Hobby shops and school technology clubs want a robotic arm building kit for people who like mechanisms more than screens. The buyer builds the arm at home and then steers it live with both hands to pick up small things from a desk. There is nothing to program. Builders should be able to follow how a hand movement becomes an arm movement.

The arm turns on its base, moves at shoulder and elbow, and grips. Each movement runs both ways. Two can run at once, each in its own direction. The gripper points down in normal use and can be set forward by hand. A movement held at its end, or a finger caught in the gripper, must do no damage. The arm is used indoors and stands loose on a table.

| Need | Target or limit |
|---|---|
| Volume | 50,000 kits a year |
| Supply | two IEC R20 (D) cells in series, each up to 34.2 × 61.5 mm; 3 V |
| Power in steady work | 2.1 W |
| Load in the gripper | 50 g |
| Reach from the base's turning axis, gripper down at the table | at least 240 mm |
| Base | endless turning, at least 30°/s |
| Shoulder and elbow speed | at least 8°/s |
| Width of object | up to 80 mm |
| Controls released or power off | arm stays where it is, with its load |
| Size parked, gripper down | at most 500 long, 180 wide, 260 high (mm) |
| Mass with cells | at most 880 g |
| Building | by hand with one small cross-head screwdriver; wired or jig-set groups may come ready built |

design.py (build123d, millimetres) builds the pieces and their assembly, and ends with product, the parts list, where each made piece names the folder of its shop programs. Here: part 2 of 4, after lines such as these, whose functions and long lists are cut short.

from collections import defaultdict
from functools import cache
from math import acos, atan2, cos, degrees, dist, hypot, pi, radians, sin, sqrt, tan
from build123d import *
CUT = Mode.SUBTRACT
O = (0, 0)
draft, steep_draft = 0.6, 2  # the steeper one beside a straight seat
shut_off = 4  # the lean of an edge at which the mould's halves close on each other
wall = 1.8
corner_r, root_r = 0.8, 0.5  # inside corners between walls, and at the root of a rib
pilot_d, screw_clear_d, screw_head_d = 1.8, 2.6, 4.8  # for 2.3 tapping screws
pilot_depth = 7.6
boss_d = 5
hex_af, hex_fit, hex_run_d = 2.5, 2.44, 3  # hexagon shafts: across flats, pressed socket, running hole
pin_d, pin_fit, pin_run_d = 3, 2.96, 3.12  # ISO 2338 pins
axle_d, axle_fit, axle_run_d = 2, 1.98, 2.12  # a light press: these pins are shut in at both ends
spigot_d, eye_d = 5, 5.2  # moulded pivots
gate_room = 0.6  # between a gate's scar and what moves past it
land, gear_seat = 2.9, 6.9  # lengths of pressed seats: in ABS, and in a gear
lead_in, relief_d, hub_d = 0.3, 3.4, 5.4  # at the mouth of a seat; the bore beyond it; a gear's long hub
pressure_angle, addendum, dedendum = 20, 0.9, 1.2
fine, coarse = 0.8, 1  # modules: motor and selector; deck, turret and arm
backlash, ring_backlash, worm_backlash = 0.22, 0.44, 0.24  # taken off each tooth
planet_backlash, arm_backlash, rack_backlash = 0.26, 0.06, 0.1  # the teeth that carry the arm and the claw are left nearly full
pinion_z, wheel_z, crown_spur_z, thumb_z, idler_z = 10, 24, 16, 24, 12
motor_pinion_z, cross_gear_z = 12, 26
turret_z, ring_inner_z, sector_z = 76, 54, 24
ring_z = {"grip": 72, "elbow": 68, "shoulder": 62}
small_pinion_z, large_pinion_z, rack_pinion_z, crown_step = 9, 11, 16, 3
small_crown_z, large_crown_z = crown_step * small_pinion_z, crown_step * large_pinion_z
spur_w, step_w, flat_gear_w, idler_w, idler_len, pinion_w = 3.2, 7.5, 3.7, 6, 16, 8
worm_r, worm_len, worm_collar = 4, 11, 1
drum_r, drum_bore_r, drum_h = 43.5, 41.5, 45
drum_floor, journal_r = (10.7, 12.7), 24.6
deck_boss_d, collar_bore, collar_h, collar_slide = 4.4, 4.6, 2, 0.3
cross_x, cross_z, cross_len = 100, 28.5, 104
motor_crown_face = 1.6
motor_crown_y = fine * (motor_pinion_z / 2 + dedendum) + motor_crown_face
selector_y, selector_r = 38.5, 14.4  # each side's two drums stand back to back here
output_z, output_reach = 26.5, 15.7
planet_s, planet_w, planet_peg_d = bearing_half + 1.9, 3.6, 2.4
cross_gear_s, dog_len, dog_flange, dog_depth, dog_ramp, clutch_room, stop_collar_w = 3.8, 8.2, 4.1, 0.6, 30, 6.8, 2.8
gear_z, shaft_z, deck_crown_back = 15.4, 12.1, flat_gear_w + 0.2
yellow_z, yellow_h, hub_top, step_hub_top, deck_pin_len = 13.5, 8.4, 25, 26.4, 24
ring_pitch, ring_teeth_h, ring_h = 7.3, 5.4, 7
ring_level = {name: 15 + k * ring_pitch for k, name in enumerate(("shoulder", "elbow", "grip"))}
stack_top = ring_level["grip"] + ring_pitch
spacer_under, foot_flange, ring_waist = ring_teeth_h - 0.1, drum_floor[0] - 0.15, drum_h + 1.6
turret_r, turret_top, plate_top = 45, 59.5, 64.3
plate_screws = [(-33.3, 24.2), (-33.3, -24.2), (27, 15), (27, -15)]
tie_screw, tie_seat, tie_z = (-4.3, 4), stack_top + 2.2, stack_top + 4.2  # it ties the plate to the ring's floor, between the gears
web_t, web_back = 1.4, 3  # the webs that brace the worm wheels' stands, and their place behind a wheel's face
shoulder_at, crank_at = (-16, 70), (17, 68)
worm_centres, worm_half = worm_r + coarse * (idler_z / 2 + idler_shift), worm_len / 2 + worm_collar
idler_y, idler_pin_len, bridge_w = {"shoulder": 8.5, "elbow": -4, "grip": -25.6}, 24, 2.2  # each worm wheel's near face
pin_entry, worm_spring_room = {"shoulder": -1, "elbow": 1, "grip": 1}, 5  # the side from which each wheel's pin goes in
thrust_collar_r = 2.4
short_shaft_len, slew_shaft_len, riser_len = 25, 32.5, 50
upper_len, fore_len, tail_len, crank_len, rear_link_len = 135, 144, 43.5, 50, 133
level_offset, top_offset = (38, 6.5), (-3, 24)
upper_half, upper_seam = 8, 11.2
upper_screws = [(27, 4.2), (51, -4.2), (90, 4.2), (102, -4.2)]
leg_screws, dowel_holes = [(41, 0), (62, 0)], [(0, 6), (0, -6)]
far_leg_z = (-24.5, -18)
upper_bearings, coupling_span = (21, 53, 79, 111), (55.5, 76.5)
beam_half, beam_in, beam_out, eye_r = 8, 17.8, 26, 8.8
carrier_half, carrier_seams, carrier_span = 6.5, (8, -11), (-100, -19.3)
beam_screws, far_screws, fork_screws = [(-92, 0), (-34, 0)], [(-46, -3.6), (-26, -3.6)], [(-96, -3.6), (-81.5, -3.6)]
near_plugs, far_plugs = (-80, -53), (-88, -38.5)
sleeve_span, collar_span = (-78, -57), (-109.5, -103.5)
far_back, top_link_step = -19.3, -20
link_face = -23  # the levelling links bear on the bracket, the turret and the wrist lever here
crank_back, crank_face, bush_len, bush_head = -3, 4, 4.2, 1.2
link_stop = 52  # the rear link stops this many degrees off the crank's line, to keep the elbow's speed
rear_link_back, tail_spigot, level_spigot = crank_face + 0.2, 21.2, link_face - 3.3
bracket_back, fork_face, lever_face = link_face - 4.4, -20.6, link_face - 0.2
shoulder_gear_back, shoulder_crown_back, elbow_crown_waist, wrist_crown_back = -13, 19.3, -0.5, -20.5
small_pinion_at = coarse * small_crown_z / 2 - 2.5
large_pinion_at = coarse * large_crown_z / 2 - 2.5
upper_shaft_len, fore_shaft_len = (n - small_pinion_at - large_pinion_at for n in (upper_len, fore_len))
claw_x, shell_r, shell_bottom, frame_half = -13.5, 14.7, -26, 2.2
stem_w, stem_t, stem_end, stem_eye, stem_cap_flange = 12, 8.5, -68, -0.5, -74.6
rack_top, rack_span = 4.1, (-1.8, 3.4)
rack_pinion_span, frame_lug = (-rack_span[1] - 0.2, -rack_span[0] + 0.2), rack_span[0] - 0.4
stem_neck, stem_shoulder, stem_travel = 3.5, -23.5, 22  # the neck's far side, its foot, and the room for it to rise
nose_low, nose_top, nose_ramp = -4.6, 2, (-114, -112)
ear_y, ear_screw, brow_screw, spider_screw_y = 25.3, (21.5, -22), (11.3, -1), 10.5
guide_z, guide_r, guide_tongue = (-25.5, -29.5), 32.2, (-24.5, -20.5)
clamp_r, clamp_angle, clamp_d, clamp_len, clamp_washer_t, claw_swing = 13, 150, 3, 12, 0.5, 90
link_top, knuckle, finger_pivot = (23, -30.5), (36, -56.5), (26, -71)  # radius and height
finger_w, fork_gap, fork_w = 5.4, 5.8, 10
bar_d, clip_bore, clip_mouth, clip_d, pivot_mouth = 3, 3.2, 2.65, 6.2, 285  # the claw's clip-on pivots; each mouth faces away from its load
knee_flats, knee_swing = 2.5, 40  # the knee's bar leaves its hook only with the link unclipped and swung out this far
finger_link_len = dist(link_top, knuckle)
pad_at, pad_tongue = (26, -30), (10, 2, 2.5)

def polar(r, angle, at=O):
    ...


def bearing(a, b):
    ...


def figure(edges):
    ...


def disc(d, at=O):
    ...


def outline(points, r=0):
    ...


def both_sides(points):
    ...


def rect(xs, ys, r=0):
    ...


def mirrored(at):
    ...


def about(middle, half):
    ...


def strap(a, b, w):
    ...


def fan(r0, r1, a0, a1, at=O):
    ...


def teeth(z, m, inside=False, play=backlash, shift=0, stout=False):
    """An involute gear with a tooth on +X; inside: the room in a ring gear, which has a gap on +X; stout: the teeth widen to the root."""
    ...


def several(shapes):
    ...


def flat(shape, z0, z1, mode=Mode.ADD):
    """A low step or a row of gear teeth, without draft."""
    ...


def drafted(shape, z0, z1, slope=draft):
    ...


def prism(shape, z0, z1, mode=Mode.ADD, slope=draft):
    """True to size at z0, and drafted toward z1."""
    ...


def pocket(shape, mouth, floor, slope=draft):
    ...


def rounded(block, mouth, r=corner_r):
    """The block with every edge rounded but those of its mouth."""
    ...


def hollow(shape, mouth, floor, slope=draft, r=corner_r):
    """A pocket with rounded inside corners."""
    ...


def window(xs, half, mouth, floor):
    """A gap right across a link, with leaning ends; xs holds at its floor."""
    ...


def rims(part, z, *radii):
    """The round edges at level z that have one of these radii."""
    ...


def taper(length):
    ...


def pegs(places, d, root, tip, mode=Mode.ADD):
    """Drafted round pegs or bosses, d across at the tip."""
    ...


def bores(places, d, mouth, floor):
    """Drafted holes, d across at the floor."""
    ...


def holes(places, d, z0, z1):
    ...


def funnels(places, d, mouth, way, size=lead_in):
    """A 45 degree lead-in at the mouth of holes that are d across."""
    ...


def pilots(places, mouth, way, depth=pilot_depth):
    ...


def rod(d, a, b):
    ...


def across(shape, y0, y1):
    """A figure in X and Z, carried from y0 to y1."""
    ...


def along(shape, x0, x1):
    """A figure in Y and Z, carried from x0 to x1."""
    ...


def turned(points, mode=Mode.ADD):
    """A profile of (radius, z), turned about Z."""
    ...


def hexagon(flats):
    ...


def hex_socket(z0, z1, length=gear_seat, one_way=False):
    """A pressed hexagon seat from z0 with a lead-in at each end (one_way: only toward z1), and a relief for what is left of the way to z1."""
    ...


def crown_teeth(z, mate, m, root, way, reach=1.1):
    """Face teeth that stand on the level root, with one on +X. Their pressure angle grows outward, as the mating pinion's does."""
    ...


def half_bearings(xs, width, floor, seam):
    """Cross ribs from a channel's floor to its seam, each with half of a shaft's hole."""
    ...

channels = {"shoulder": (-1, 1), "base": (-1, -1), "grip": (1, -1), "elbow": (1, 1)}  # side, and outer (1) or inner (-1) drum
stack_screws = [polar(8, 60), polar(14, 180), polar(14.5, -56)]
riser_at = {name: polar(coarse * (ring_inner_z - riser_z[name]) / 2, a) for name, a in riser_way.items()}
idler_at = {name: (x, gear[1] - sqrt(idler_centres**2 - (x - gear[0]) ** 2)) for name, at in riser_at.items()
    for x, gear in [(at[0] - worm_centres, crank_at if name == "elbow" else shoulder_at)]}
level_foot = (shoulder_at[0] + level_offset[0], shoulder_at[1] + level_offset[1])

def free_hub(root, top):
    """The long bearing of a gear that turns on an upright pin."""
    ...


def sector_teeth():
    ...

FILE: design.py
@cache
def make_motor_pinion():
    with BuildPart() as part:
        flat(teeth(motor_pinion_z, fine), 0, 5)
        holes([O], axle_d - 0.06, 0, land)
        bores([O], axle_d + 0.05, 5, land)
    return part.part


@cache
def make_step_gear():
    with BuildPart() as part:
        flat(teeth(wheel_z, fine), 0, spur_w)
        flat(teeth(pinion_z, fine), spur_w, step_w)
        bores([O], axle_run_d, step_w, 0)
    return part.part


@cache
def make_motor_crown():
    face, end = motor_crown_face, motor_crown_y + spur_w
    with BuildPart() as part:
        flat(disc(fine * wheel_z + 2), 0, face)
        crown_teeth(wheel_z, motor_pinion_z, fine, face, 1)
        pegs([O], 9.6, face, face + 2.4)
        flat(teeth(pinion_z, fine), face + 2.4, end)
        bores([O], axle_run_d, end, 0)
    return part.part


@cache
def make_deck_crown():
    face = output_z - fine * (pinion_z / 2 + dedendum) - gear_z
    with BuildPart() as part:
        flat(teeth(crown_spur_z, coarse), 0, deck_crown_back)
        flat(disc(fine * wheel_z + 2.8), deck_crown_back, face)
        pocket(disc(10.6) - disc(hub_d), 0, face - wall)
        crown_teeth(wheel_z, pinion_z, fine, face, 1, 1.5)
        free_hub(face, hub_top - gear_z)
    return part.part


@cache
def make_red_deck_gear():
    with BuildPart() as part:
        flat(teeth(thumb_z, coarse), 0, 4.7)
        flat(disc(thumb_z - 2 * dedendum - 0.1), 4.7, 6.5)
        pocket(disc(17.6) - disc(6.4), 0, 4.8)
        free_hub(6.5, hub_top - gear_z)
    return part.part


@cache
def make_yellow_deck_gear():
    with BuildPart() as part:
        prism(disc(thumb_z + 2), 0, 1.6, slope=steep_draft)
        flat(teeth(thumb_z, coarse), 1.6, yellow_h)
        pocket(disc(17.6) - disc(6.4), yellow_h, wall)
        free_hub(yellow_h, yellow_h)
    return part.part


@cache
def make_hex_shaft(length):
    with BuildPart() as part:
        with BuildSketch():
            RegularPolygon(hex_af / 2, 6, major_radius=False)
        extrude(amount=length)
    return part.part


def make_short_shaft():
    return make_hex_shaft(short_shaft_len)


def make_slew_shaft():
    return make_hex_shaft(slew_shaft_len)


def make_riser_shaft():
    return make_hex_shaft(riser_len)


cross_knurls = sorted([*(sorted(cross_len / 2 + side * (selector_y + out * s) for s in (planet_s + 0.2, planet_s + planet_w - 0.2))
    for side, out in channels.values()), [cross_len / 2 + s for s in (-12.4, -6)], [cross_len / 2 + cross_gear_s + spur_w + s for s in (0.2, stop_collar_w)]])


def make_cross_shaft():
    """Round where it turns, and knurled under the suns, the clutch hub and the collar."""
    return make_knurled_pin(pin_d, cross_len, *map(tuple, cross_knurls))


def make_upper_arm_shaft():
    return make_hex_shaft(upper_shaft_len)


def make_forearm_shaft():
    return make_hex_shaft(fore_shaft_len)


# ---- Turret
@cache
def make_ring_gear(z):
    with BuildPart() as part:
        flat(disc(coarse * (z + 2 * addendum) + 0.06) - disc(2 * journal_r + 0.3), ring_teeth_h, ring_h)
        flat(teeth(z, coarse, play=ring_backlash) - teeth(ring_inner_z, coarse, inside=True), 0, ring_teeth_h)
        if z > 66:
            hollow(disc(coarse * (z - 2 * dedendum) - 2.6) - disc(coarse * (ring_inner_z + 2 * dedendum) + 2.6), 0, ring_teeth_h - 0.2, steep_draft)
    return part.part


def make_shoulder_ring():
    return make_ring_gear(ring_z["shoulder"])


def make_elbow_ring():
    return make_ring_gear(ring_z["elbow"])


def make_grip_ring():
    return make_ring_gear(ring_z["grip"])


def stack_windows(reach):
    return several([fan(5.5, reach, 108, 160), fan(5.5, reach, 200, 264), fan(7, reach, -38, 15), fan(13, reach, 43, 83)])


@cache
def make_ring_spacer():
    """A ring gear turns on its rim and lies on its lugs."""
    under, posts = spacer_under, [O, *stack_screws]
    with BuildPart() as part:
        flat(disc(2 * journal_r), under, ring_pitch)
        for a in (-20, 140, 220):
            flat(fan(journal_r - 3, journal_r + 1.4, a - 9, a + 9), under - 1.5, under)
        pegs(posts, 6, under, 0)
        flat(several(disc(4.6, at) for at in posts), 0, -1)
        holes(posts, 4.8, ring_pitch - 1.2, ring_pitch)
        bores(posts, screw_clear_d, ring_pitch - 1.2, -1)
        holes(riser_at.values(), hex_run_d + 0.1, under, ring_pitch)
        funnels(riser_at.values(), hex_run_d + 0.1, ring_pitch, -1, 0.5)
        flat(stack_windows(21.4), under, ring_pitch, CUT)
    return part.part


@cache
def make_turret_foot():
    """The turret's lower journal."""
    flange, top = foot_flange, ring_level["shoulder"]
    with BuildPart() as part:
        flat(disc(2 * journal_r + 6), flange - wall, flange)
        prism(disc(2 * journal_r), flange, top - 0.2)
        hollow(disc(2 * journal_r - 3.6), flange - wall, top - 3)
        flat(several(disc(7, at) for at in stack_screws), top - 0.2, top)
        holes(stack_screws, 4.8, top - 1.2, top)
        holes(stack_screws, screw_clear_d, top - 3, top - 1.2)
        holes([O], 5.2, top - 3, top)
        holes(riser_at.values(), hex_run_d, top - 1.8, top)
        funnels(riser_at.values(), hex_run_d, top - 0.2, -1)
        flat(stack_windows(20.6), top - 3, top, CUT)
    return part.part


idler_seat_r = pin_run_d / 2 - 0.03
# Each end of a worm wheel: the place of its pin, the face that takes its thrust, the way out, and whether the seat is blind
idler_ends = [(x, z, idler_y[name] + idler_len / 2 + out * (idler_len / 2 + 0.05), out, out != pin_entry[name])
    for name, (x, z) in idler_at.items() for out in (-1, 1)]


def under_bridge(x, z, face, out):
    """The room under a stand's bridge, and the leaning one under its half collar; both go through the floor."""
    slot = drafted(rect(about(x, idler_seat_r), sorted((face, face + out * bridge_w))), z, stack_top, -draft)[0]
    leaning = drafted(rect(about(x, thrust_collar_r), sorted((face - out * 0.1, face + out * 2))), z, stack_top, -shut_off)[0]
    return slot + (leaning & drafted(rect(about(x, 6), sorted((face - out * 3, face + out * (gate_room + 0.25)))), z, stack_top, -draft)[0])


def idler_stand(x, z, face, out, blind, floor):
    """A closed seat for one end of a worm wheel's pin: a bridge over it, cored through the floor, and beside that a cradle under it.
    It stands back from the gate in the wheel's face, and takes the thrust on a half collar."""
    r, split_at, end = idler_seat_r, face + out * bridge_w, face + out * ((idler_pin_len - idler_len) / 2 + 0.1)
    stand = outline([(x + s * dx, h) for s in (1, -1) for dx, h in ((5.4, floor), (4, z - 5), (3.9, z + 2), (2.2, z + 3.8))[::s]])
    ys = sorted((face + out * gate_room, end + out * 1.4 * blind))
    add(across(stand, ys[0] - 1, ys[1] + 1) & drafted(rect(about(x, 7), ys), floor, z + 5)[0])
    add(across(fan(1, thrust_collar_r, 0, 180, (x, z)), face + out * 0.1, face + out * (gate_room + 0.5)))
    add(rod(2 * r, (x, face - out * 0.1, z), (x, end + out * 0.1, z)), mode=CUT)
    add(under_bridge(x, z, face, out), mode=CUT)
    flat(rect(about(x, r), sorted((split_at, end + out * 0.1))), z, z + r, CUT)
    flat(rect(about(x, 4.5), sorted((split_at, end + out * 2))), z + r, z + 4, CUT)


def stand_web(start, end, tops, floor):
    """A web on the floor from start to end, with its top at these two levels."""
    length = dist(start, end)
    shape = outline([(0, floor - 1), (length, floor - 1), (length, tops[1]), (0, tops[0])])
    web = across(shape, -web_t, web_t) & drafted(rect((-1, length + 1), about(0, web_t / 2)), floor - 1, turret_top)[0]
    return Pos(*start) * Rot(0, 0, bearing(start, end)) * web


# The shoulder's stands are braced forward to the ring's wall, the elbow's back to the plate's two rear bosses
stand_ys = {name: about(y + idler_len / 2, idler_len / 2 + web_back) for name, y in idler_y.items()}
stand_webs = [((x - 3.2, y), (-sqrt(35.4**2 - y**2), y), (z, drum_h - 0.4)) for x, z in [idler_at["shoulder"]] for y in stand_ys["shoulder"]]
stand_webs += [((x + 3.2, y), boss, (z, z)) for x, z in [idler_at["elbow"]] for y, boss in zip(stand_ys["elbow"], sorted(plate_screws[2:]))]


@cache
def make_turret_ring():
    floor, seat, shelf = stack_top + 2, drum_h + 0.05, drum_h + 2
    with BuildPart() as part:
        flat(disc(72), stack_top, 42.9)
        flat(disc(2 * drum_bore_r - 0.75), 42.9, seat)
        turned([(0, seat), (turret_r - 0.8, seat), (turret_r, ring_waist), (turret_r - 0.15, turret_top), (0, turret_top)])
        hollow(disc(2 * turret_r - 3.6), turret_top, shelf)
        hollow(disc(69.6), shelf, floor)
        pocket(disc(78.6) - [disc(7, at) for at in plate_screws[:2]], shelf, seat - 0.3)
        # Thrust bosses of the worms; the grip's holds a spring
        for name, at in riser_at.items():
            foot = idler_at[name][1] - worm_half
            top = foot - (clamp_washer_t + 0.2 if name == "grip" else 0.1)
            pegs([at], 7.8 if name == "grip" else 6.2, floor, top)
            bores([at], hex_run_d, top, stack_top)
            if name == "grip":
                bores([at], 5.3, top, foot - clamp_washer_t - worm_spring_room)
            else:
                funnels([at], hex_run_d + 0.1, top, -1)
        pegs(stack_screws, boss_d, floor, 44.8)
        pilots(stack_screws, stack_top, 1, 6.6)
        pegs([O], boss_d, floor, 46)
        pilots([O], stack_top, 1, 7.8)
        pegs(plate_screws[:2], 6.6, shelf, turret_top)
        pegs(plate_screws[2:], boss_d, floor, turret_top)
        add([stand_web(*web, floor) for web in stand_webs])
        pilots(plate_screws, turret_top, -1, 11)
        for end in idler_ends:
            idler_stand(*end, floor)
        pegs([tie_screw], 7.4, floor, tie_z)
        bores([tie_screw], screw_head_d, stack_top, tie_seat)
        holes([tie_screw], screw_clear_d, tie_seat, tie_z)
        flat(teeth(turret_z, coarse) - disc(71), stack_top, 42.9)
        windows = several([fan(22, 32, 140, 222), fan(18, 26.5, -62, 2), fan(22, 32, 48, 84)])
        flat(windows - [strap(start, end, web_t + 1.6) for start, end, _ in stand_webs], stack_top, floor, CUT)
    return part.part


def turret_plate_holes():
    """The level holes, which side cores form: from the near side, and from the far side."""
    sx, sz = shoulder_at
    near = [rod(pin_fit, (sx, -60, sz), (sx, -9, sz))]
    far = [rod(pin_fit, (sx, 0, sz), (sx, 60, sz)), rod(pin_fit, (crank_at[0], -10, crank_at[1]), (crank_at[0], 10, crank_at[1])),
        rod(pin_run_d + 0.3, (crank_at[0], 10, crank_at[1]), (crank_at[0], 60, crank_at[1])),
        rod(eye_d, (level_foot[0], 22, level_foot[1]), (level_foot[0], 60, level_foot[1]))]
    return near, far


def crank_slot():
    return drafted(rect((3.5, turret_r + 5), (-4.15, 3.15)), plate_top + 0.1, turret_top, -shut_off)[0]


shoulder_brackets = [(-30.8, -27.9), (-14.2, -11.3), (3.6, 6.5), (27.4, 30.3)]
crank_brackets = [(-7.2, -4.3), (3.3, 6.2)]


@cache
def make_turret_plate():
    under, rim_r, sx = plate_top - 2, turret_r + 0.7, shoulder_at[0]
    with BuildPart() as part:
        turned([(0, under), (rim_r - 2.1, under), (rim_r - 2, turret_top), (rim_r, turret_top), (rim_r - 0.1, plate_top - 1.2), (rim_r - 1.3, plate_top),
            (0, plate_top)])
        fillet(rims(part, under, rim_r - 2.1), corner_r)
        # Hood in front; shields and cooling ribs behind
        add(across(outline([(-37.5, under), (-25, under), (-25.2, 69.5), (-34.5, 69.5), (-37.2, 67)]), -12, 12)
            & drafted(rect((-40, -20), (-10, 3)), under, 71)[0])
        hollow(rect((-35.4, -27), (-8, 1)), under, 67.2)
        for side in (-1, 1):
            prism(fan(34, 44, -60, 60) & rect((21, 50), sorted((side * 10, side * 50))), plate_top, 71)
            prism(several(rect(about(x, 0.85), sorted((side * 33, side * sqrt(44**2 - (x + 1) ** 2)))) for x in (2, 5.5, 9, 12.5)), plate_top, 71)
        # Brackets of the shoulder, the crank and the levelling link
        for ys in shoulder_brackets:
            half = 7 if abs(ys[0]) > 20 else 4.2
            add(across(outline([(sx - half - 0.6, 60), (sx + half + 0.6, 60), (sx + half - 0.2, 75.2), (sx - half + 0.2, 75.2)], 2.4), ys[0] - 1,
                ys[1] + 1) & drafted(rect(about(sx, 9), ys), plate_top - 1, 77)[0])
        gusset = outline([(sx + 5, plate_top - 1), (sx + 15, plate_top - 1), (sx + 15, plate_top + 0.6), (sx + 5, 73)])
        for y in (sum(shoulder_brackets[0]) / 2, sum(shoulder_brackets[-1]) / 2):
            add(across(gusset, y - 1, y + 1) & drafted(rect((sx, sx + 16), about(y, 0.8)), plate_top - 1, 77)[0])
        for ys in crank_brackets:
            prism(rect(about(crank_at[0], 4.5), ys), plate_top - 1, crank_at[1] + 4)
        prism(rect(about(level_foot[0], 5.5), (-link_face + 0.2, -link_face + 3.1)), plate_top - 1, level_foot[1] + 5)
        hollow(fan(36, 42, -60, 60) & rect((23, 50), about(0, 50)) - rect((20, 51), about(0, 12)), under, 69.2)
        # Windows for the gears and the crank
        for half, ys in ((13.95, (-27.75, -19)), (14.6, (-19.7, -14.4)), (11.9, (6.7, 13.3)), (6.4, (13, 17.9)), (11.9, (17.6, 24.9)), (7, (24.6, 26.8))):
            pocket(rect(about(sx, half), ys), plate_top + 0.5, under - 0.2)
        add(crank_slot(), mode=CUT)
        # Upper seats of the worm shafts, and a peg behind each worm wheel's pin
        for name, at in riser_at.items():
            (x, z), head = idler_at[name], idler_at[name][1] + worm_half + 0.1
            pegs([at], 6, under, head)
            bores([at], hex_run_d, head, plate_top - 0.9)
            funnels([at], hex_run_d, head, 1, 0.6)
            pegs([(x, idler_y[name] + idler_len / 2 + pin_entry[name] * (idler_pin_len / 2 + 1.6))], 2.4, under, z - 1)
        pegs([tie_screw], deck_boss_d, under, tie_z)
        pilots([tie_screw], tie_z, 1, 16)
        pegs(plate_screws, 7.4, under, turret_top)
        holes(plate_screws, screw_head_d, turret_top + 2, plate_top)
        holes(plate_screws, screw_clear_d, turret_top, turret_top + 2)
        add([hole for side in turret_plate_holes() for hole in side], mode=CUT)
    return part.part


@cache
def make_worm():
    """One right-hand start, lead angle 7 degrees, so that it holds the arm."""
    lead, lean = pi * coarse, tan(radians(pressure_angle))
    tip, root = worm_r + addendum * coarse, worm_r - dedendum * coarse
    turn = lambda r: 360 / lead * ((lead / 2 - worm_backlash) / 2 + (worm_r - r) * lean)
    flank = lambda s: Edge.make_spline([Vector(*polar(r, s * turn(r))) for r in (tip + (root - tip) * k / 8 for k in range(9))])
    section = figure([Edge.make_three_point_arc(polar(tip, -turn(tip)), (tip, 0), polar(tip, turn(tip))), flank(1),
        Edge.make_three_point_arc(polar(root, turn(root)), (-root, 0), polar(root, -turn(root))), flank(-1)])
    half, end = worm_len / 2, worm_half
    with BuildPart() as upright:
        start = section.face().moved(Location((0, 0, -half), (0, 0, -360 * half / lead)))
        add(Solid.extrude_linear_with_rotation(start, (0, 0, -half), (0, 0, worm_len), 360 * worm_len / lead))
        for s in (-1, 1):
            turned([(0, s * half), (tip + 0.05, s * half), (tip + 0.05, s * (end - 0.1)), (root, s * end), (0, s * end)])
        hex_socket(-end, end, one_way=True)
    with BuildPart() as part:
        add(upright.part.rotate(Axis.X, -90))
    return part.part


@cache
def make_red_cap():
    with BuildPart() as part:
        turned([(0, 3), (pin_fit / 2, 3), (pin_fit / 2, 0.2), (pin_fit / 2 + 0.2, 0), (3.4, 0), (3.3, 3.8), (2.7, 4.5), (1.6, 4.5), (1.4, 4), (0, 4)])
        for a in range(0, 360, 60):
            pocket(fan(2.85, 4, a - 10, a + 10), 4.5, 1.5)
    return part.part


# ---- Upper arm
far_leg_gate = (37, 0)


def coupling_window():
    return window((coupling_span[0] - 0.35, coupling_span[1] + 0.35), 10, upper_seam, 4.6)


@cache
def make_arm_core():
    back, neck, end = -8, 2, upper_len - large_pinion_at - pinion_w - 0.2
    start = small_pinion_at + pinion_w + 0.2
    with BuildPart() as part:
        prism(rect((start, end), about(0, upper_half)), upper_seam, back)
        add(across(outline([(76, back - 1), (76, back), (86, neck), (end + 1, neck), (end + 1, back - 1)]), -10, 10), mode=CUT)
        room = drafted(rect((start + wall, end - wall), about(0, upper_half - wall)), upper_seam, back + wall)[0]
        room -= across(outline([(75, back - 1), (75, back + wall), (85, neck + wall), (end + 1, neck + wall), (end + 1, back - 1)]), -10, 10)
        add(rounded(room, upper_seam), mode=CUT)
        half_bearings(upper_bearings[:2], upper_half - 1, back + 1, upper_seam)
        half_bearings(upper_bearings[2:3], upper_half - 1, -3.5, upper_seam)
        half_bearings(upper_bearings[3:], upper_half - 1, neck + 1, upper_seam)
        add(coupling_window(), mode=CUT)
        for at in upper_screws:
            floor = back if at[0] < 76 else neck
            prism(disc(7, at) & rect((0, upper_len), about(0, upper_half - 0.6)), floor + 1, upper_seam)
        add(rod(hex_run_d, (0, 0, upper_seam), (upper_len, 0, upper_seam)), mode=CUT)
        bores([at for at in upper_screws if at[0] < 76], 4.5, back, upper_seam - 2)
        bores([at for at in upper_screws if at[0] > 76], 4.5, neck, upper_seam - 2)
        holes(upper_screws, screw_clear_d, upper_seam - 2, upper_seam)
        pegs(leg_screws, boss_d, back + 1, 0)
        pilots(leg_screws, back, 1, 6.4)
        # A dimple clears the scar of the far leg's gate
        holes([far_leg_gate], 3.2, back, back + gate_room)
    return part.part


near_leg_inner, near_leg_start, cowl_lip = 23.2, small_pinion_at + pinion_w + 0.4, shoulder_crown_back + 0.3


def near_leg_rooms():
    """Over the lower pinion, and inside the cowl."""
    return [window((0, near_leg_start - 0.45), upper_half + 1, upper_seam, near_leg_inner), *drafted(disc(26.7), near_leg_inner, cowl_lip, -shut_off)]


@cache
def make_near_leg():
    outer, inner, waist, start, end = 27.6, near_leg_inner, 18.5, near_leg_start, coupling_span[0] - 0.6
    over_pinion, in_cowl = near_leg_rooms()
    with BuildPart() as part:
        prism(rect((start - 1, end), about(0, upper_half)), upper_seam, outer)
        add(over_pinion, mode=CUT)
        # Cowl over the shoulder crown's spur teeth
        prism(fan(5, 14.8, -105, 105), cowl_lip, outer - 1)
        add(in_cowl, mode=CUT)
        prism(disc(21) + rect((0, start + 3), about(0, upper_half - 0.2)), inner, outer)
        add(across(outline([(41, outer), (50, waist), (end + 1, waist), (end + 1, outer + 1), (41, outer + 1)]), -10, 10), mode=CUT)
        chamfer([e for e in part.edges().filter_by(GeomType.LINE) if abs(e.center().Y) > 7 and e.center().X > 41 and e.center().Z > waist - 0.1], 1)
        room = drafted(rect((start + wall, end - wall), about(0, upper_half - wall)), upper_seam, outer - wall)[0]
        room -= across(outline([(40, outer - wall), (49, waist - wall), (end + 1, waist - wall), (end + 1, outer + 1), (40, outer + 1)]), -10, 10)
        add(rounded(room, upper_seam), mode=CUT)
        for at, top in zip(upper_screws[:2], (outer - 1, 17.8)):
            pegs([at], 4.6, top, upper_seam)
        pilots(upper_screws[:2], upper_seam, 1, 6)
        add(rod(hex_run_d, (0, 0, upper_seam), (upper_len, 0, upper_seam)), mode=CUT)
        flat(fan(7.2, 7.8, -150, 150), outer - 0.3, outer, CUT)
        bores([O], pin_run_d, inner, outer)
        holes([O], eye_d, inner, inner + 1.3)
    return part.part


@cache
def make_arm_cover():
    start, opening, outer, cheek = coupling_span[1] + 0.6, upper_len - large_pinion_at - pinion_w - 0.3, 19.8, beam_in - 0.1
    hub_end = 2.2
    with BuildPart() as part:
        prism(rect((start, opening - 3), about(0, upper_half)), upper_seam, outer)
        chamfer(part.edges().group_by(Axis.Z)[-1].filter_by(lambda e: abs(e.center().Y) > 5), 2.6)
        prism(outline(both_sides([(100, 7), (104, 8.6), (upper_len, 8.6)])) + disc(18.4, (upper_len, 0)), upper_seam, cheek)
        pocket(rect((opening, upper_len - large_pinion_at + 0.6), about(0, 6.8)), cheek, upper_seam)
        room = along(outline([(y, z) for z, y in both_sides([(upper_seam - 2, 6.2), (outer - 4.2, 6.1), (outer - wall, 4.2)])], 1.5), start, opening)
        add(rounded(room & drafted(rect((start + wall, opening - 5), about(0, 9)), upper_seam, outer)[0], upper_seam), mode=CUT)
        pegs([(upper_len, 0)], 18.2, upper_seam, hub_end)
        hollow(disc(14.6, (upper_len, 0)) - disc(6.4, (upper_len, 0)), cheek, hub_end + wall)
        pocket(rect((upper_len - large_pinion_at + 2.2, upper_len - 7), about(0, 6.8)) - disc(17.6, (upper_len, 0)), cheek, upper_seam + wall)
        bores([(upper_len, 0)], pin_run_d, cheek, hub_end)
        pegs(upper_screws[2:], 4.6, outer - 1.6, upper_seam)
        pilots(upper_screws[2:], upper_seam, 1, 5.6)
        add(rod(hex_run_d, (0, 0, upper_seam), (opening + 1, 0, upper_seam)), mode=CUT)
    return part.part


@cache
def make_far_leg():
    (back, face), cheek, seam, block = far_leg_z, -27, -8, (35, 69)
    with BuildPart() as part:
        prism((sector_teeth() - fan(8, 20, -52.5, 52.5)) + rect((0, 108), about(0, upper_half)), back, face)
        prism(rect(block, about(0, upper_half - taper(face - back) / 2)), face, seam)
        prism(rect((block[0] - 6, block[1]), about(0, upper_half)), back, cheek)
        add(across(outline([(block[0] - 7, cheek - 1), (block[0] - 7, back), (block[0] - 4, back), (block[0] + 1, cheek - 1)]), -9, 9), mode=CUT)
        pegs([O], 7, back, cheek)
        pocket(rect((107.8, 120), about(0, 9)), back, link_face - 0.1)
        prism(strap((104, 0), (upper_len, 0), 15), link_face - 0.1, far_back - 0.3)
        hollow(rect((block[0] + wall, block[1] - wall), about(0, upper_half - 2.1)), seam, cheek + wall)
        hollow(rect((14, block[0] - 2), about(0, upper_half - 2)), face, back + wall)
        for y in (-4.6, -1.55, 1.55, 4.6):
            pocket(rect((block[1] + 2, 106), about(y, 0.8)), face, back + wall)
        pegs(leg_screws, 7.2, cheek + 1, seam)
        prism(rect((block[0] + 1, leg_screws[0][0]), about(0, 2.9)), cheek + 1, seam)
        bores(leg_screws, 4.5, cheek, seam - 2)
        holes(leg_screws, screw_clear_d, seam - 2, seam)
        pocket(fan(3.4, 8.8, -50, 50) + fan(3.4, 8.8, 130, 230), face, back + wall)
        holes(dowel_holes, 4.75, face - 1.2, face)
        bores(dowel_holes, screw_clear_d, back, face - 1.2)
        bores([O], pin_run_d, face, cheek)
        bores([(upper_len, 0)], pin_run_d, far_back - 0.3, link_face - 0.1)
    return part.part


@cache
def make_shoulder_gear():
    """Dowelled and screwed to the far leg, it takes half of the shoulder's load."""
    face, back, leg = -7, shoulder_gear_back, far_leg_z[1]
    with BuildPart() as part:
        flat(sector_teeth(), face, back)
        pocket(disc(17.6) - disc(6.6), face, back + wall)
        pegs(dowel_holes, 4.6, back, leg - 1.2)
        pilots(dowel_holes, leg - 1.2, 1, back + wall - leg + 1.2)
        bores([O], pin_run_d, face, back)
    return part.part


def crown_root(shaft_z, way):
    """The level on which face teeth stand: up (1) into a large pinion at shaft_z, or down (-1) into a small one."""
    return shaft_z - way * coarse * ((large_pinion_z if way > 0 else small_pinion_z) / 2 + dedendum)


@cache
def make_shoulder_crown():
    root, back, end = crown_root(upper_seam, -1), shoulder_crown_back, 22.9
    with BuildPart() as part:
        flat(disc(small_crown_z + 3.3), root, back)
        crown_teeth(small_crown_z, small_pinion_z, coarse, root, -1, 1.5)
        flat(sector_teeth(), back, end)
        pocket(disc(17.6) - disc(6.6), end, back + 0.2)
        pegs([O], 6.6, root, -shoulder_brackets[1][0] + 0.2)
        flat(disc(6.4), end, end + 0.2)
        flat(disc(spigot_d), end + 0.2, end + 1.4)
        bores([O], pin_run_d, -shoulder_brackets[1][0] + 0.2, end + 1.4)
    return part.part


@cache
def make_elbow_crown():
    near, far = crown_root(upper_seam, 1), crown_root(carrier_seams[1], -1)
    with BuildPart() as part:
        pegs([O], large_crown_z + 2.5, elbow_crown_waist, near)
        pegs([O], small_crown_z + 2.5, elbow_crown_waist, far)
        bores([O], large_crown_z - 2.2, near, 1.3)
        pocket(disc(small_crown_z - 2.2) - disc(6.6), far, -0.9)
        crown_teeth(large_crown_z, large_pinion_z, coarse, near, 1)
        crown_teeth(small_crown_z, small_pinion_z, coarse, far, -1)
        # The hub reaches from the arm cover to the far beam, with 0.1 of float at each end
        flat(disc(7), 1.3, 2.1)
        pegs([O], 6.4, far, carrier_seams[1] + 0.1)
        holes([O], pin_run_d, carrier_seams[1] + 0.1, 2.1)
        funnels([O], pin_run_d, carrier_seams[1] + 0.1, 1)
    return part.part


@cache
def make_wrist_crown():
    root, back, (hub, end) = crown_root(carrier_seams[1], 1), wrist_crown_back, rack_pinion_span
    with BuildPart() as part:
        pegs([O], large_crown_z + 2.5, back, root)
        bores([O], large_crown_z - 2.2, root, back + wall)
        crown_teeth(large_crown_z, large_pinion_z, coarse, root, 1)
        pegs([O], rack_pinion_z + 1.9, back + wall, hub)
        flat(teeth(rack_pinion_z, coarse), hub, end)
        pocket(disc(14.2) - disc(6.6), back, hub - wall)
        pocket(disc(10.8) - disc(7), hub - wall, end - wall)
        bores([O], pin_run_d, back, end)
    return part.part


@cache
def make_coupling(d, length, ribs):
    """A fluted wheel on an arm shaft: it holds the shaft lengthwise, and shows that it turns."""
    with BuildPart() as part:
        core = disc(6.6)
        for k in range(ribs):
            core += Rot(0, 0, 360 * k / ribs) * rect((d / 2 - 3, d / 2), about(0, 0.75))
        prism(core + disc(d - 4.6), 0, length / 2)
        prism(core + disc(d - 4.6), 0, -length / 2)
        if d > 15:
            for s in (-1, 1):
                pocket(disc(d - 7.4) - disc(5.8), s * length / 2, s)
        hex_socket(-land / 2 - lead_in, land / 2 + lead_in)
        for s in (-1, 1):
            bores([O], relief_d, s * length / 2, s * (land / 2 + lead_in))
    return part.part


def make_upper_coupling():
    return make_coupling(16.6, coupling_span[1] - coupling_span[0], 12)

def make_fore_coupling():
    return make_coupling(12.6, sleeve_span[1] - sleeve_span[0], 8)


@cache
def make_shaft_collar():
    with BuildPart() as part:
        prism(disc(11), 0, collar_span[1] - collar_span[0])
        pocket(several(rect(sorted((s * 3.6, s * 6)), about(0, 0.8)) for s in (-1, 1)), collar_span[1] - collar_span[0], 1.5)
        hex_socket(0, collar_span[1] - collar_span[0], land + 2 * lead_in)
    return part.part


# ---- Links
def pivot_spigots(places, root, tip, depth=pilot_depth):
    way = 1 if tip > root else -1
    pegs(places, spigot_d - 0.05, root, tip)
    pilots(places, tip, -way, depth)


@cache
def make_crank():
    back, face = crank_back, crank_face
    with BuildPart() as part:
        arm = outline([(0, -5), (25, -1.5), (crank_len, -6), (crank_len, 6), (25, 9.5), (0, 7)]) + disc(12.4, (crank_len, 0))
        prism((sector_teeth() - fan(8, 20, -37.5, 52.5)) + arm, back, face)
        # A foot beyond the pin carries the block that stops the rear link
        at_stop = Pos(crank_len, 0) * Rot(0, 0, link_stop)
        prism(at_stop * rect((1, 14), (-9, 3)), back, face)
        prism(at_stop * rect((5, 13.8), (-8.8, -6)), face - 1, face + 4)
        pocket(at_stop * rect((8, 12.2), (-5.5, 1.2)), back, face - wall)
        for k in (-3.3, 0, 3.3):
            pocket(outline([(13, 2.3 + k), (25, 3.2 + k), (43, 0.3 + k), (43, 1.9 + k), (25, 4.8 + k), (13, 3.9 + k)]), face, back + wall)
        pocket(fan(3.4, 8.8, 70, 300) + fan(6, 11, -12, 36) + disc(12.8) - disc(7), face, back + wall)
        pocket(disc(9, (crank_len, 0)) - disc(5.4, (crank_len, 0)), back, face - wall)
        pilots([(crank_len, 0)], face, -1, face - back)
        bores([O], pin_run_d, face, back)
    return part.part


@cache
def make_pivot_bush():
    with BuildPart() as part:
        pegs([O], spigot_d - 0.25, bush_len, 0)
        flat(disc(7.6), bush_len, bush_len + bush_head)
        bores([O], screw_clear_d - 0.2, bush_len + bush_head, 0)
    return part.part


rear_link_kink, rear_link_step = (92, 101), rear_link_back + 4.4


def behind_kink():
    (x0, x1), end = rear_link_kink, rear_link_len + 30
    return across(outline([(x0, rear_link_back - 0.1), (x1, rear_link_step), (end, rear_link_step), (end, rear_link_back - 0.1)]), -30, 30)


@cache
def make_rear_link():
    back, low, high, tip, kink = rear_link_back, 13.5, beam_in - 0.3, tail_spigot, rear_link_kink
    with BuildPart() as part:
        prism(rect((0, rear_link_len), about(0, 6)) + disc(12.2, (rear_link_len, 0)), back, high)
        add(across(outline([(-9, low), (kink[0], low), (kink[1], high + 0.1), (-9, high + 0.1)]), -9, 9), mode=CUT)
        add(behind_kink(), mode=CUT)
        room = drafted(rect((8.5, rear_link_len - 5), about(0, 4.2)), back, high - wall)[0]
        room -= across(outline([(0, low - wall), (kink[0] + 0.6, low - wall), (kink[1] + 0.6, high - wall + 0.1), (0, high)]), -9, 9)
        add(rounded(room, back), mode=CUT)
        # A rib backs the wall where the crank's block stops it
        prism(rect(about(12.8, 0.8), about(0, 5)), low - 1, back)
        prism(disc(13.6), back, 17)
        hollow(disc(10.2), 17, 8)
        bores([O], eye_d - 0.1, back, 8)
        pivot_spigots([(rear_link_len, 0)], high, tip)
        hollow(disc(7.6, (rear_link_len + 0.5, 0)), rear_link_step, 12.2)
    return part.part


@cache
def make_levelling_link():
    face, bend = -16.5, (92, -5)
    ends = [O, (upper_len, 0)]
    with BuildPart() as part:
        prism(strap(O, bend, 9.6) + strap(bend, ends[1], 9.5) + disc(11.6) + disc(11.6, ends[1]), link_face, face)
        for a, b in (((9, -0.5), (bend[0] - 2, bend[1])), ((bend[0] + 6, bend[1] + 0.7), (upper_len - 9, -1))):
            hollow(strap(a, b, 6), link_face, face - wall)
        for at in ends:
            pocket(disc(8.4, at) - disc(5.8, at), face, face - 3.6)
        pivot_spigots(ends, link_face, level_spigot)
    return part.part


@cache
def make_top_link():
    """Four ribs on its near side, and a spigot at each end."""
    face, low, half = -13.5, -15.5, 4.6
    with BuildPart() as part:
        prism(strap((-fore_len, 0), O, 2 * half), top_link_step, face)
        prism(strap((-fore_len, 0), O, 2 * half - 2.4), top_link_step, link_face)
        add(across(outline([(-fore_len - 6, low), (-104, low), (-98, face + 0.1), (-fore_len - 6, face + 0.1)]), -6, 6), mode=CUT)
        for y in (-2.45, 0, 2.45):
            pocket(rect((-fore_len - 1.6, 1.6), about(y, 0.6)), face, -17.6)
        pocket(rect((-fore_len + 31, -5), about(0, half - 2.6)) + rect((-fore_len + 5, -fore_len + 32), (1, half - 2.4)), link_face, -19.2)
        # Relief in the lower ribs, where the wrist crown passes with the forearm raised
        pocket(Pos(-fore_len, 0) * outline([(3, -5), (3, -2.45), (8, 0), (23, 0), (28, -2.45), (28, -5)]), low + 0.1, wrist_crown_back - 0.3)
        pivot_spigots([O], link_face, level_spigot)
        pivot_spigots([(-fore_len, 0)], link_face, guide_z[1] - 0.3, 10.9)
    return part.part


@cache
def make_elbow_bracket():
    face, back = link_face - 0.3, bracket_back
    eyes = [level_offset, top_offset]
    with BuildPart() as part:
        frame = outline([(-7, -2), (3, -6.5), (39, 1.6), (40, 11), (-1, 28.6), (-8, 24), (-11, 15)])
        prism(frame + disc(16) + disc(11.6, level_offset) + disc(11.6, top_offset), back, face)
        for cell in ([(-8.6, 15), (-6.2, 7.6), (-1.6, 8), (-2.6, 17.6), (-7, 18)], [(0.4, 8), (11, 8), (0, 19)],
            [(13, 8.6), (29, 9.4), (4, 22.6), (2.6, 19.6)], [(8.4, -2.6), (31, 2.4), (31, 7.4), (8, 6.2)]):
            pocket(outline(cell), face, back + 1.5)
        holes(eyes, eye_d, face, face - 2.8)
        holes(eyes, 7.6, face - 2.8, back)
        bores([O], pin_run_d, face, back)
    return part.part


@cache
def make_pivot_cup():
    with BuildPart() as part:
        turned([(pin_fit / 2, 0), (3.2, 0), (3.3, 0.9), (4.6, 0.9), (7, 3.4), (7.1, 0), (eye_r, 0), (eye_r - 0.1, 6.2), (eye_r - 0.7, 6.8), (7.1, 6.8),
            (3.2, land), (pin_fit / 2, land)])
        rib = across(outline([(3.4, 2.6), (6.9, 6), (6.9, 6.7), (6.3, 6.7), (3.4, 3.8)]), -0.5, 0.5)
        add([rib.rotate(Axis.Z, a) for a in range(0, 360, 60)])
    return part.part


# ---- Forearm
def plug_notches(xs, seam):
    add([rod(3.8, (x, carrier_half - 2.2, seam), (x, carrier_half + 1, seam)) for x in xs], mode=CUT)


@cache
def make_near_beam():
    wrist, tail, seam, span = (-fore_len, 0), (tail_len, 0), carrier_seams[0], (carrier_span[0], -27)
    with BuildPart() as part:
        prism(rect((-fore_len, tail_len), about(0, beam_half)) + disc(2 * eye_r) + disc(2 * eye_r, wrist) + disc(2 * beam_half + 0.2, tail), beam_in, beam_out)
        for y in (-3.6, 0, 3.6):
            prism(rect((tail_len + 6, tail_len + 9.6), about(y, 0.8)), beam_in, beam_out - 0.6)
        prism(rect(span, about(0, carrier_half)), beam_in, seam)
        for xs, hub in (((-fore_len, span[0] - 1), wrist), ((span[1] + 1, tail_len - 8), O)):
            hollow(rect(xs, about(0, beam_half - wall)) + disc(2 * (eye_r - wall), hub) - disc(6.8, hub), beam_in, beam_out - wall)
        hollow(rect((span[0] + wall, span[1] - wall), about(0, carrier_half - 1.7)), seam, beam_out - wall)
        holes([O, wrist], pin_fit, beam_out - land, beam_out)
        bores([O, wrist], pin_d + 0.02, beam_in, beam_out - land)
        bores([tail], 11.4, beam_out, 21)
        bores([tail], eye_d, beam_in, 21)
        pegs(beam_screws, 4.6, beam_out - 1, seam)
        pilots(beam_screws, seam, 1, 13)
        plug_notches(near_plugs, seam)
    return part.part


nose_span = (-fore_len + large_pinion_at + pinion_w + 0.3, collar_span[0] - 0.3)


carrier_window_z, far_beam_window_z = (-4.6, -6.4), (far_back + wall + 0.3, far_back + wall + 0.02)


def shaft_windows(floors):
    """The gaps for the forearm shaft's collar and coupling, which open from the seam to these two levels."""
    seam = carrier_seams[1]
    spans = [(collar_span[0] - 0.7, carrier_span[0] - 0.1), (sleeve_span[0] - 0.7, sleeve_span[1] + 0.7)]
    return [drafted(rect(xs, about(0, 9)), seam, floor, shut_off)[0] for xs, floor in zip(spans, floors)]


@cache
def make_shaft_carrier():
    near, far = carrier_seams
    web, inside = (1.2, 3), rect((carrier_span[0] + wall, carrier_span[1] - wall), about(0, carrier_half - 1.7))
    with BuildPart() as part:
        prism(rect(carrier_span, about(0, carrier_half + 0.1)), far, near)
        hollow(inside, near, web[1])
        hollow(inside, far, web[0])
        # Nose, which reaches past the collar and steps down to the size of the front pinion
        prism(rect((nose_span[0], carrier_span[0] + 1), about(0, 4.6)), far, nose_top)
        add(across(outline([(-fore_len, nose_low), (nose_ramp[0], nose_low), (nose_ramp[1], nose_top), (-fore_len, nose_top)]), *about(0, carrier_half)),
            mode=CUT)
        hollow(rect((nose_span[0] + wall, nose_span[1] - wall), about(0, 2.9)), far, nose_low - wall)
        hollow(rect((nose_ramp[1] + wall, carrier_span[0]), about(0, 2.8)), nose_top, -2.8)
        add(shaft_windows(carrier_window_z), mode=CUT)
        pegs(far_screws + fork_screws, 4.2, web[0], far)
        pilots(far_screws + fork_screws, far, 1, 10)
        pegs(beam_screws, 4.8, web[1], near)
        bores(beam_screws, screw_clear_d, near, web[0])
        add(rod(hex_run_d, (-fore_len, 0, far), (0, 0, far)), mode=CUT)
        plug_notches(near_plugs, near)
        plug_notches(far_plugs, far)
    return part.part


@cache
def make_far_beam():
    seam, inner = carrier_seams[1], far_back + wall
    with BuildPart() as part:
        prism(rect(carrier_span, about(0, carrier_half + 0.1)), seam, far_back)
        prism(rect((nose_span[0], carrier_span[0] + 1), about(0, 4.6)), seam, far_back)
        prism(rect((-24, 0), about(0, 8.4)) + disc(16.9), seam, far_back)
        hollow(rect((carrier_span[0] + wall, carrier_span[1] - wall), about(0, carrier_half - 1.7)), seam, inner)
        hollow(rect((carrier_span[1] + 0.2, -3.4), about(0, 6.5)), seam, inner)
        hollow(fan(3.4, 6.6, -100, 100), seam, inner)
        hollow(rect((nose_span[0] + wall, nose_span[1] - wall), about(0, 2.9)), seam, inner)
        add(shaft_windows(far_beam_window_z), mode=CUT)
        bores([O], pin_run_d, seam, far_back)
        funnels([O], pin_run_d + 0.1, seam, -1)
        pegs(far_screws + fork_screws, 4.4, inner, seam)
        bores(far_screws + fork_screws, screw_clear_d, seam, far_back)
        add(rod(hex_run_d, (-fore_len, 0, seam), (-15, 0, seam)), mode=CUT)
        plug_notches(far_plugs, seam)
    return part.part


@cache
def make_wrist_fork():
    """Carries the far end of the wrist pin, behind the crown wheel."""
    face, back = fork_face, link_face - 0.1
    with BuildPart() as part:
        flat(strap((-fore_len, 0), (-84, 0), 15.4), face, back)
        flat(rect((-fore_len + 19, -79), about(0, carrier_half)), face, far_back)
        prism(rect((-fore_len + 19.5, -101), (5.4, 7.6)), face, -16)
        holes([(-fore_len, 0)], pin_run_d, face, back)
        bores(fork_screws, screw_clear_d, far_back, back)
    return part.part


@cache
def make_lock_plug():
    """Keys a beam to the shaft carrier; its axis is Y, and its slot runs along the arm."""
    top = carrier_half + 0.15
    with BuildPart() as part:
        profile = [(0, top - 3.5), (2.9, top - 3.4), (2.9, top - 2.3), (1.8, top - 2.2), (1.8, top - 0.05), (4.6, top + 0.05), (4.6, top + 0.9),
            (3.3, top + 3), (0, top + 3.1)]
        revolve(outline(profile).face(), Axis.Y)
        for s in (-1, 1):
            pocket(rect(about(0, 0.6), (top + 1.9, top + 4)), s * 5, 0)
    return part.part


# ---- Wrist and claw. Frame, shells and stem lie with X across the arm, Y up and Z toward the elbow, about the claw's axis
@cache
def make_wrist_lever():
    """Carries the top link's spigot, and the head of the bolt that clamps the guide to it.."""
    face, bolt = lever_face, polar(clamp_r, clamp_angle)
    with BuildPart() as part:
        flat(strap(O, top_offset, 9) + strap(O, bolt, 9.2), face, guide_z[0])
        prism(disc(9, bolt), face, face + 2, slope=steep_draft)
        pocket(Pos(*bolt) * hexagon(5.8), face + 2, face, steep_draft)
        holes([O, bolt], pin_run_d, face, guide_z[0])
        holes([top_offset], eye_d, face, guide_z[0])
    return part.part


@cache
def make_wrist_guide():
    face, back = guide_z
    r, start = hypot(*top_offset), bearing(O, top_offset)
    with BuildPart() as part:
        prism(fan(3, guide_r, start - 14, 252) + disc(13), back, face)
        pocket(fan(r - eye_d / 2 - 0.1, r + eye_d / 2 + 0.1, start, 212) + disc(eye_d + 0.1, top_offset) + disc(eye_d + 0.1, polar(r, 212)), face, back)
        pocket(several(fan(r + 4, guide_r - 1.2, a, a + 10) for a in range(100, 215, 13)), face, back + 1.5)
        pocket(several(fan(17.2, r - 4, a, a + 13.5) for a in range(100, 210, 18)), face, back + 1.5)
        pocket(fan(6.5, 15.6, start - 6, clamp_angle - 22), face, back + 1.5)
        # The clamp bolt's slot, whose ends are the two settings: claw down and claw forward
        ends, slot = (clamp_angle, clamp_angle + claw_swing), clamp_d + 0.2
        pocket(fan(*about(clamp_r, slot / 2), *ends) + [disc(slot, polar(clamp_r, a)) for a in ends], face, back)
        flat(rect(about(claw_x, frame_half - 0.03), (guide_tongue[0] + 0.03, guide_tongue[1] - 0.03)), face, face - land, CUT)
        pocket(rect(about(claw_x, frame_half + 0.2), (guide_tongue[0] - 0.2, guide_tongue[1] + 0.2)), back, face - land)
        bores([O], pin_run_d, face, back)
    return part.part


def ears(top, tip):
    return outline([(y, z) for z, y in both_sides([(shell_bottom, ear_y), (tip, ear_y), (top, 14)])])


def wrist_frame_holes():
    """Formed by side cores: the wrist pin's holes, and the pilots for the spider's screws."""
    pin = rod(pin_run_d, (-40, 0, -claw_x), (frame_lug + 0.8, 0, -claw_x))
    return [pin], [Solid.make_cone(0.95, 0.82, 10, Plane((y, shell_bottom - 3, 0), z_dir=(0, 1, 0))) for y in about(0, spider_screw_y)]


def stem_bridge():
    """The block over the stem's slot, with leaning ends."""
    leaning = drafted(rect(about(0, 20), (shell_bottom + 2.2, -12.6)), frame_half, 8.3, shut_off)[0]
    return leaning & drafted(rect(about(0, stem_w / 2 + 2.2), (shell_bottom, 0)), frame_half, 9)[0]


@cache
def make_wrist_frame():
    slot, rear = stem_w / 2 + 0.2, stem_t / 2 + 0.2
    with BuildPart() as part:
        plate = outline([(-ear_y, shell_bottom), (ear_y, shell_bottom), (ear_y, guide_tongue[0]), (-guide_z[0] + land, guide_tongue[0]),
            (-guide_z[0] + land, guide_tongue[1]), (ear_y, guide_tongue[1]), (ear_y, -18), (14.6, -14), (14.6, 4), (-beam_in + 0.3, 4),
            (-beam_in + 0.3, -11), (-ear_y, -18)])
        prism(plate, frame_half, -frame_half)
        add(stem_bridge())
        for top in (0, -claw_x + 5.5):
            prism(rect((-beam_in + 0.4, frame_lug), (-8, 7.5)), frame_half, top)
        pocket(rect((-beam_in + 2.6, frame_lug - 2.2), (-6.2, 5.7)), -claw_x + 5.5, rear + wall)
        pocket(rect((-beam_in + 2.8, -slot - wall), (-6, 5.5)), rear + wall, frame_half)
        # The stem's slot, narrowed at the top to guide its neck
        pocket(rect(about(0, slot), (shell_bottom - 1, 10)) - rect((stem_neck + 0.2, slot), (stem_shoulder + stem_travel, 10)), -frame_half, rear)
        pocket(rect((rack_span[0] - 0.35, rack_span[1] + 0.35), (shell_bottom + 2.05, -12.45)), -frame_half, rear + 2.3)
        bores(mirrored(ear_screw), screw_clear_d, -frame_half, frame_half)
        pegs(mirrored(brow_screw), 4.4, frame_half, frame_half + 1.8)
        pilots(mirrored(brow_screw), -frame_half, 1, 5.3)
        add([hole for core in wrist_frame_holes() for hole in core], mode=CUT)
    return part.part


def shell_half(profile, bottom, way):
    """A profile of (radius, height) turned about the claw's axis, in front (-1) or behind (1), down to a drafted floor."""
    whole = Solid.revolve(outline([(0, bottom - 1), (profile[0][0], bottom - 1), *profile[1:], (0, profile[-1][1])]).face(), 360, Axis.Y)
    return whole & drafted(rect(about(0, 20), (bottom, 10)), 0, way * 20)[0]


@cache
def make_front_shell():
    fins = [p for z in (-22.6, -19.6, -16.6, -13.6) for p in ((shell_r, z - 0.55), (shell_r - 0.8, z - 0.3), (shell_r - 0.8, z + 0.3), (shell_r, z + 0.55))]
    seat = -frame_half
    with BuildPart() as part:
        add(shell_half([(shell_r, shell_bottom), *fins, (shell_r, -10), (shell_r - 1.6, -7.4), (1.5, -4.7)], shell_bottom + 0.05, -1))
        prism(ears(-9.4, -19) - rect(about(0, 9), (-30, 0)), -1, seat - 6)
        prism(several(rect(about(x, 1.5), (-11.9, y)) for x, y in mirrored(brow_screw)), -1, seat - 5.2)
        pegs(mirrored(brow_screw), 6.5, -1, seat - 5.6)
        add(shell_half([(shell_r - 2.4, shell_bottom), (shell_r - 2.4, -10), (shell_r - 3, -9), (1.5, -6.6)], shell_bottom + wall, -1), mode=CUT)
        split(bisect_by=Plane.XY.offset(seat), keep=Keep.BOTTOM)
        pocket(rect(about(0, stem_w / 2 + 0.2), (-30, 0)), seat, -stem_t / 2 - 0.2)
        for side in (-1, 1):
            pocket(outline([(side * 15.5, -24.2), (side * 17.6, -24.2), (side * 17.6, -15), (side * 15.5, -13.4)]), seat, seat - 4.2)
        bores(mirrored(ear_screw), screw_head_d, seat - 6, seat - 2.4)
        bores(mirrored(brow_screw), 4.6, seat - 5.6, seat - 2.2)
        holes(mirrored(ear_screw), screw_clear_d, seat, seat - 2.4)
        holes(mirrored(brow_screw), screw_clear_d, seat, seat - 2.2)
    return part.part


def rack_notch():
    return drafted(rect(about(0, stem_w / 2 + 0.2), (-18, -6)), stem_t / 2 + 2.6, frame_half, -shut_off)[0]


@cache
def make_rear_shell():
    with BuildPart() as part:
        add(shell_half([(shell_r, shell_bottom), (shell_r, -10.8), (1.5, -9.9)], shell_bottom + 0.05, 1))
        prism(rect(about(0, ear_y), (shell_bottom + 0.1, -17.6)) - rect(about(0, 11), (-30, 0)), 1, frame_half + 4.4)
        add(shell_half([(shell_r - 1.8, shell_bottom), (shell_r - 1.8, -12.2), (1.5, -11.4)], shell_bottom + wall, 1), mode=CUT)
        split(bisect_by=Plane.XY.offset(frame_half), keep=Keep.TOP)
        # The rack passes the roof, and its end meets the floor when the claw is open
        pocket(rect(about(0, stem_w / 2 + 0.3), (-30, 0)), frame_half, stem_t / 2 + 0.2)
        add(rack_notch(), mode=CUT)
        pegs(mirrored(ear_screw), boss_d, frame_half + 4.4, frame_half + 6.6)
        pilots(mirrored(ear_screw), frame_half, 1, 5.8)
    return part.part


def stem_pilot():
    return Solid.make_cone(0.95, 0.8, 12, Plane((0, stem_end - 2, 0), z_dir=(0, 1, 0)))


@cache
def make_stem():
    half, lean = stem_t / 2, tan(radians(pressure_angle))
    neck, bevel = (-stem_w / 2, stem_neck), 2 * lead_in
    eye = (sum(neck) / 2, stem_eye)
    with BuildPart() as part:
        side = outline([(neck[0], stem_eye), (neck[0], stem_end), (stem_w / 2, stem_end), (stem_w / 2, stem_shoulder - bevel),
            (stem_w / 2 - bevel, stem_shoulder), (neck[1], stem_shoulder), (neck[1], stem_eye)]) + disc(neck[1] - neck[0], eye)
        prism(side, 0, half)
        prism(side, 0, -half)
        bores([eye], 6, -half, half - 2.4)  # the rack closes the eye behind
        # Zigzag ribs in the front face
        ribbed = rect(about(0, stem_w), (-55.6, -4.8)) - rect((stem_neck - wall, stem_w), (stem_shoulder - wall, 0))
        for k in range(9):
            x, y = (-1) ** k * (wall - stem_w / 2), -5.6 - 6.4 * k
            pocket(outline([(x, y + 5.3), (x, y - 5.3), (-0.76 * x, y)], 0.4) & ribbed, -half, half - 2.4)
        for s in (-1, 1):
            hollow(rect(about(0, stem_w / 2 - wall), (stem_end + 1.8, -57.2)), s * half, s * 2.2)
        # Rack along the neck's far edge, nearly as wide as its pinion
        pitch_line, thick = -claw_x - coarse * rack_pinion_z / 2, (pi * coarse / 2 - rack_backlash) / 2
        ys = [rack_top - k * pi * coarse for k in range(9)]
        flat(rect(rack_span, (stem_eye, rack_top + 1.25)), frame_half + 0.2, half)
        for y in ys:
            tooth = [(y + s * (thick + (pitch_line - z) * lean), z) for s,
                z in ((-1, half - 0.1), (1, half - 0.1), (1, pitch_line + addendum), (-1, pitch_line + addendum))]
            add(along(outline(tooth), *rack_span))
        add(stem_pilot(), mode=CUT)
    return part.part


def four_forks(hub_d, at, z0, z1, gap_from):
    """Four forks along X and Y, each with a bar across it for a clip."""
    reach = at[0] + 5
    plan = rect(about(0, reach), about(0, fork_w / 2)) + rect(about(0, fork_w / 2), about(0, reach))
    cheek = rect((-5, at[0] + 4.4), about(at[1], at[1] - z0), 2) & rect((0, 40), about(at[1], 10))
    revolve((Plane.XZ.location * cheek).face(), Axis.Z)
    add(Part() + drafted(plan, at[1], z0 - 1) + drafted(plan, at[1], z1 + 1), mode=Mode.INTERSECT)
    prism(disc(hub_d), at[1], z0)
    prism(disc(hub_d), at[1], z1)
    for z in (z0, z1):
        pocket(several(Rot(0, 0, a) * rect((gap_from, reach + 1), about(0, fork_gap / 2 + 0.04)) for a in range(0, 360, 90)), z, at[1])
    add([rod(bar_d, (at[0], -fork_w / 2 + 1, at[1]), (at[0], fork_w / 2 - 1, at[1])).rotate(Axis.Z, a) for a in range(0, 360, 90)])


@cache
def make_spider():
    """It lies with its forks along X and Y, 45 degrees from the stem."""
    bottom = -34.2
    screws = [polar(spider_screw_y, a) for a in (45, 225)]
    with BuildPart() as part:
        four_forks(2 * shell_r, link_top, bottom, shell_bottom, 15)
        hollow(disc(2 * shell_r - 2.9), bottom, shell_bottom - 2, steep_draft)
        holes(screws, screw_head_d, shell_bottom - 2 - corner_r, shell_bottom - 2)
        flat(Rot(0, 0, -45) * rect(about(0, stem_t / 2 + 0.25), about(0, stem_w / 2 + 0.25)), shell_bottom - 2, shell_bottom, CUT)
        holes(screws, screw_clear_d, shell_bottom - 2, shell_bottom)
    return part.part


@cache
def make_claw_cross():
    top, bottom = stem_end + 1.5, -74.5
    with BuildPart() as part:
        four_forks(18, finger_pivot, bottom, top, 20.5)
        flat(Rot(0, 0, -45) * rect(about(0, stem_t / 2 + 0.1), about(0, stem_w / 2 + 0.1)), stem_end, top, CUT)
        pocket(several(Rot(0, 0, a) * rect((9.5, 18.5), about(0, 3)) for a in range(0, 360, 90)), top, bottom + wall)
        bores([O], 9.2, bottom, stem_end - 1.5)
        holes([O], screw_clear_d, stem_end - 1.5, stem_end)
    return part.part


@cache
def make_stem_cap():
    seat = stem_end - 1.5
    with BuildPart() as part:
        turned([(1.3, seat), (4.4, seat), (4.5, stem_cap_flange), (5.6, stem_cap_flange), (5.5, -75.8), (4, -77.4), (2.5, -77.4), (2.4, seat - 1.2),
            (1.3, seat - 1.2)])
    return part.part


def clip_gap(at, angle):
    """The flared mouth through which a clip's jaws spring over their bar."""
    return Pos(*at) * Rot(0, 0, angle) * outline(both_sides([(0, clip_mouth / 2), (1.5, clip_mouth / 2), (3.6, 2.1), (4.4, 2.1)]))


def finger_link_holes():
    """Formed by a side core: the clip's bore, and the slot in the fork's cheeks."""
    return [rod(clip_bore, (0, -fork_w, 0), (0, 25, 0)), across(strap((finger_link_len - 10.4, 0), (finger_link_len - 5, 0), 1.6), -fork_w, 25)]


@cache
def make_finger_link():
    """The flatted bar in its fork hooks into the finger's knee, and its top then clips over the spider's bar. Z points away from the stem."""
    r, end = 3.7, finger_link_len
    with BuildPart() as part:
        plan = outline(both_sides([(-4, finger_w / 2), (4, finger_w / 2), (5.5, 2.3), (end - 14, 2.3), (end - 13, fork_w / 2),
            (end + 4.5, fork_w / 2)])) - rect((end - 7.5, end + 5), about(0, fork_gap / 2))
        prism(plan, 0, r + 0.1)
        prism(plan, 0, -r - 0.1)
        add(across(disc(clip_d) + disc(2 * r, (end, 0)) + rect((0, end), about(0, 2.6)), -6, 6), mode=Mode.INTERSECT)
        add(across(Pos(end, 0) * Rot(0, 0, knee_swing) * (disc(bar_d) & rect(about(0, knee_flats / 2), about(0, bar_d))), 1 - fork_w / 2, fork_w / 2 - 1))
        add([*finger_link_holes(), across(clip_gap(O, 270), -6, 6)], mode=CUT)
    return part.part


knee_mouth = bearing(link_top, knuckle) - 90
finger_stud = Pos(24.6, -3.2) * Rot(0, 0, 36)


def finger_body():
    knee, half = (knuckle[0] - finger_pivot[0], knuckle[1] - finger_pivot[1]), finger_w / 2
    side = [(-1, 2.8), (3, 4), (6, 8), (7.2, 14), (12.5, 15.6), (14.5, 13.2), (24, 7.5), (36, -13), (31.5, -47), (28, -49), (pad_at[0], -41),
        (pad_at[0], -19), (21, -7), (13, 2), (8, 1), (2, -2.2)]
    cells = [[(4.6, 1), (7.6, 2.6), (13.4, 3.7), (18.6, -2), (24.4, 3.8), (23, 6.3), (14, 11.4), (8.4, 10), (7.3, 7.3)],
        [(24, -10.2), (30.4, -6.2), (34.4, -13.3), (32.2, -30), (27.5, -30), (27.5, -18.7)],
        [(27.5, -31.5), (32, -31.5), (30.1, -46), (28.9, -46.6), (27.5, -40.8)]]
    for s in (-1, 1):
        prism(outline(side, 1) + disc(clip_d + 0.2) + disc(clip_d + 0.2, knee), 0, s * half)
    for s in (-1, 1):
        flat(several(outline(cell) for cell in cells), s * half, s * 0.9, CUT)
        bores([O, knee], clip_bore, s * half, 0)
        pocket(several([clip_gap(O, pivot_mouth), clip_gap(knee, knee_mouth)]), 0, s * half, -draft)
    long, thick, deep = pad_tongue
    flat(rect((pad_at[0] - deep, pad_at[0] + 0.5), about(pad_at[1], long / 2 + 0.03)), -thick / 2 - 0.03, thick / 2 + 0.03)


@cache
def make_finger():
    """With a square socket on one side."""
    half = finger_w / 2
    with BuildPart() as part:
        finger_body()
        flat(finger_stud * rect(about(0, 3), about(0, 3)), half, half + 2.8)
        pocket(finger_stud * rect(about(0, 1.8), about(0, 1.8)), half + 2.8, 0.9)
    return part.part
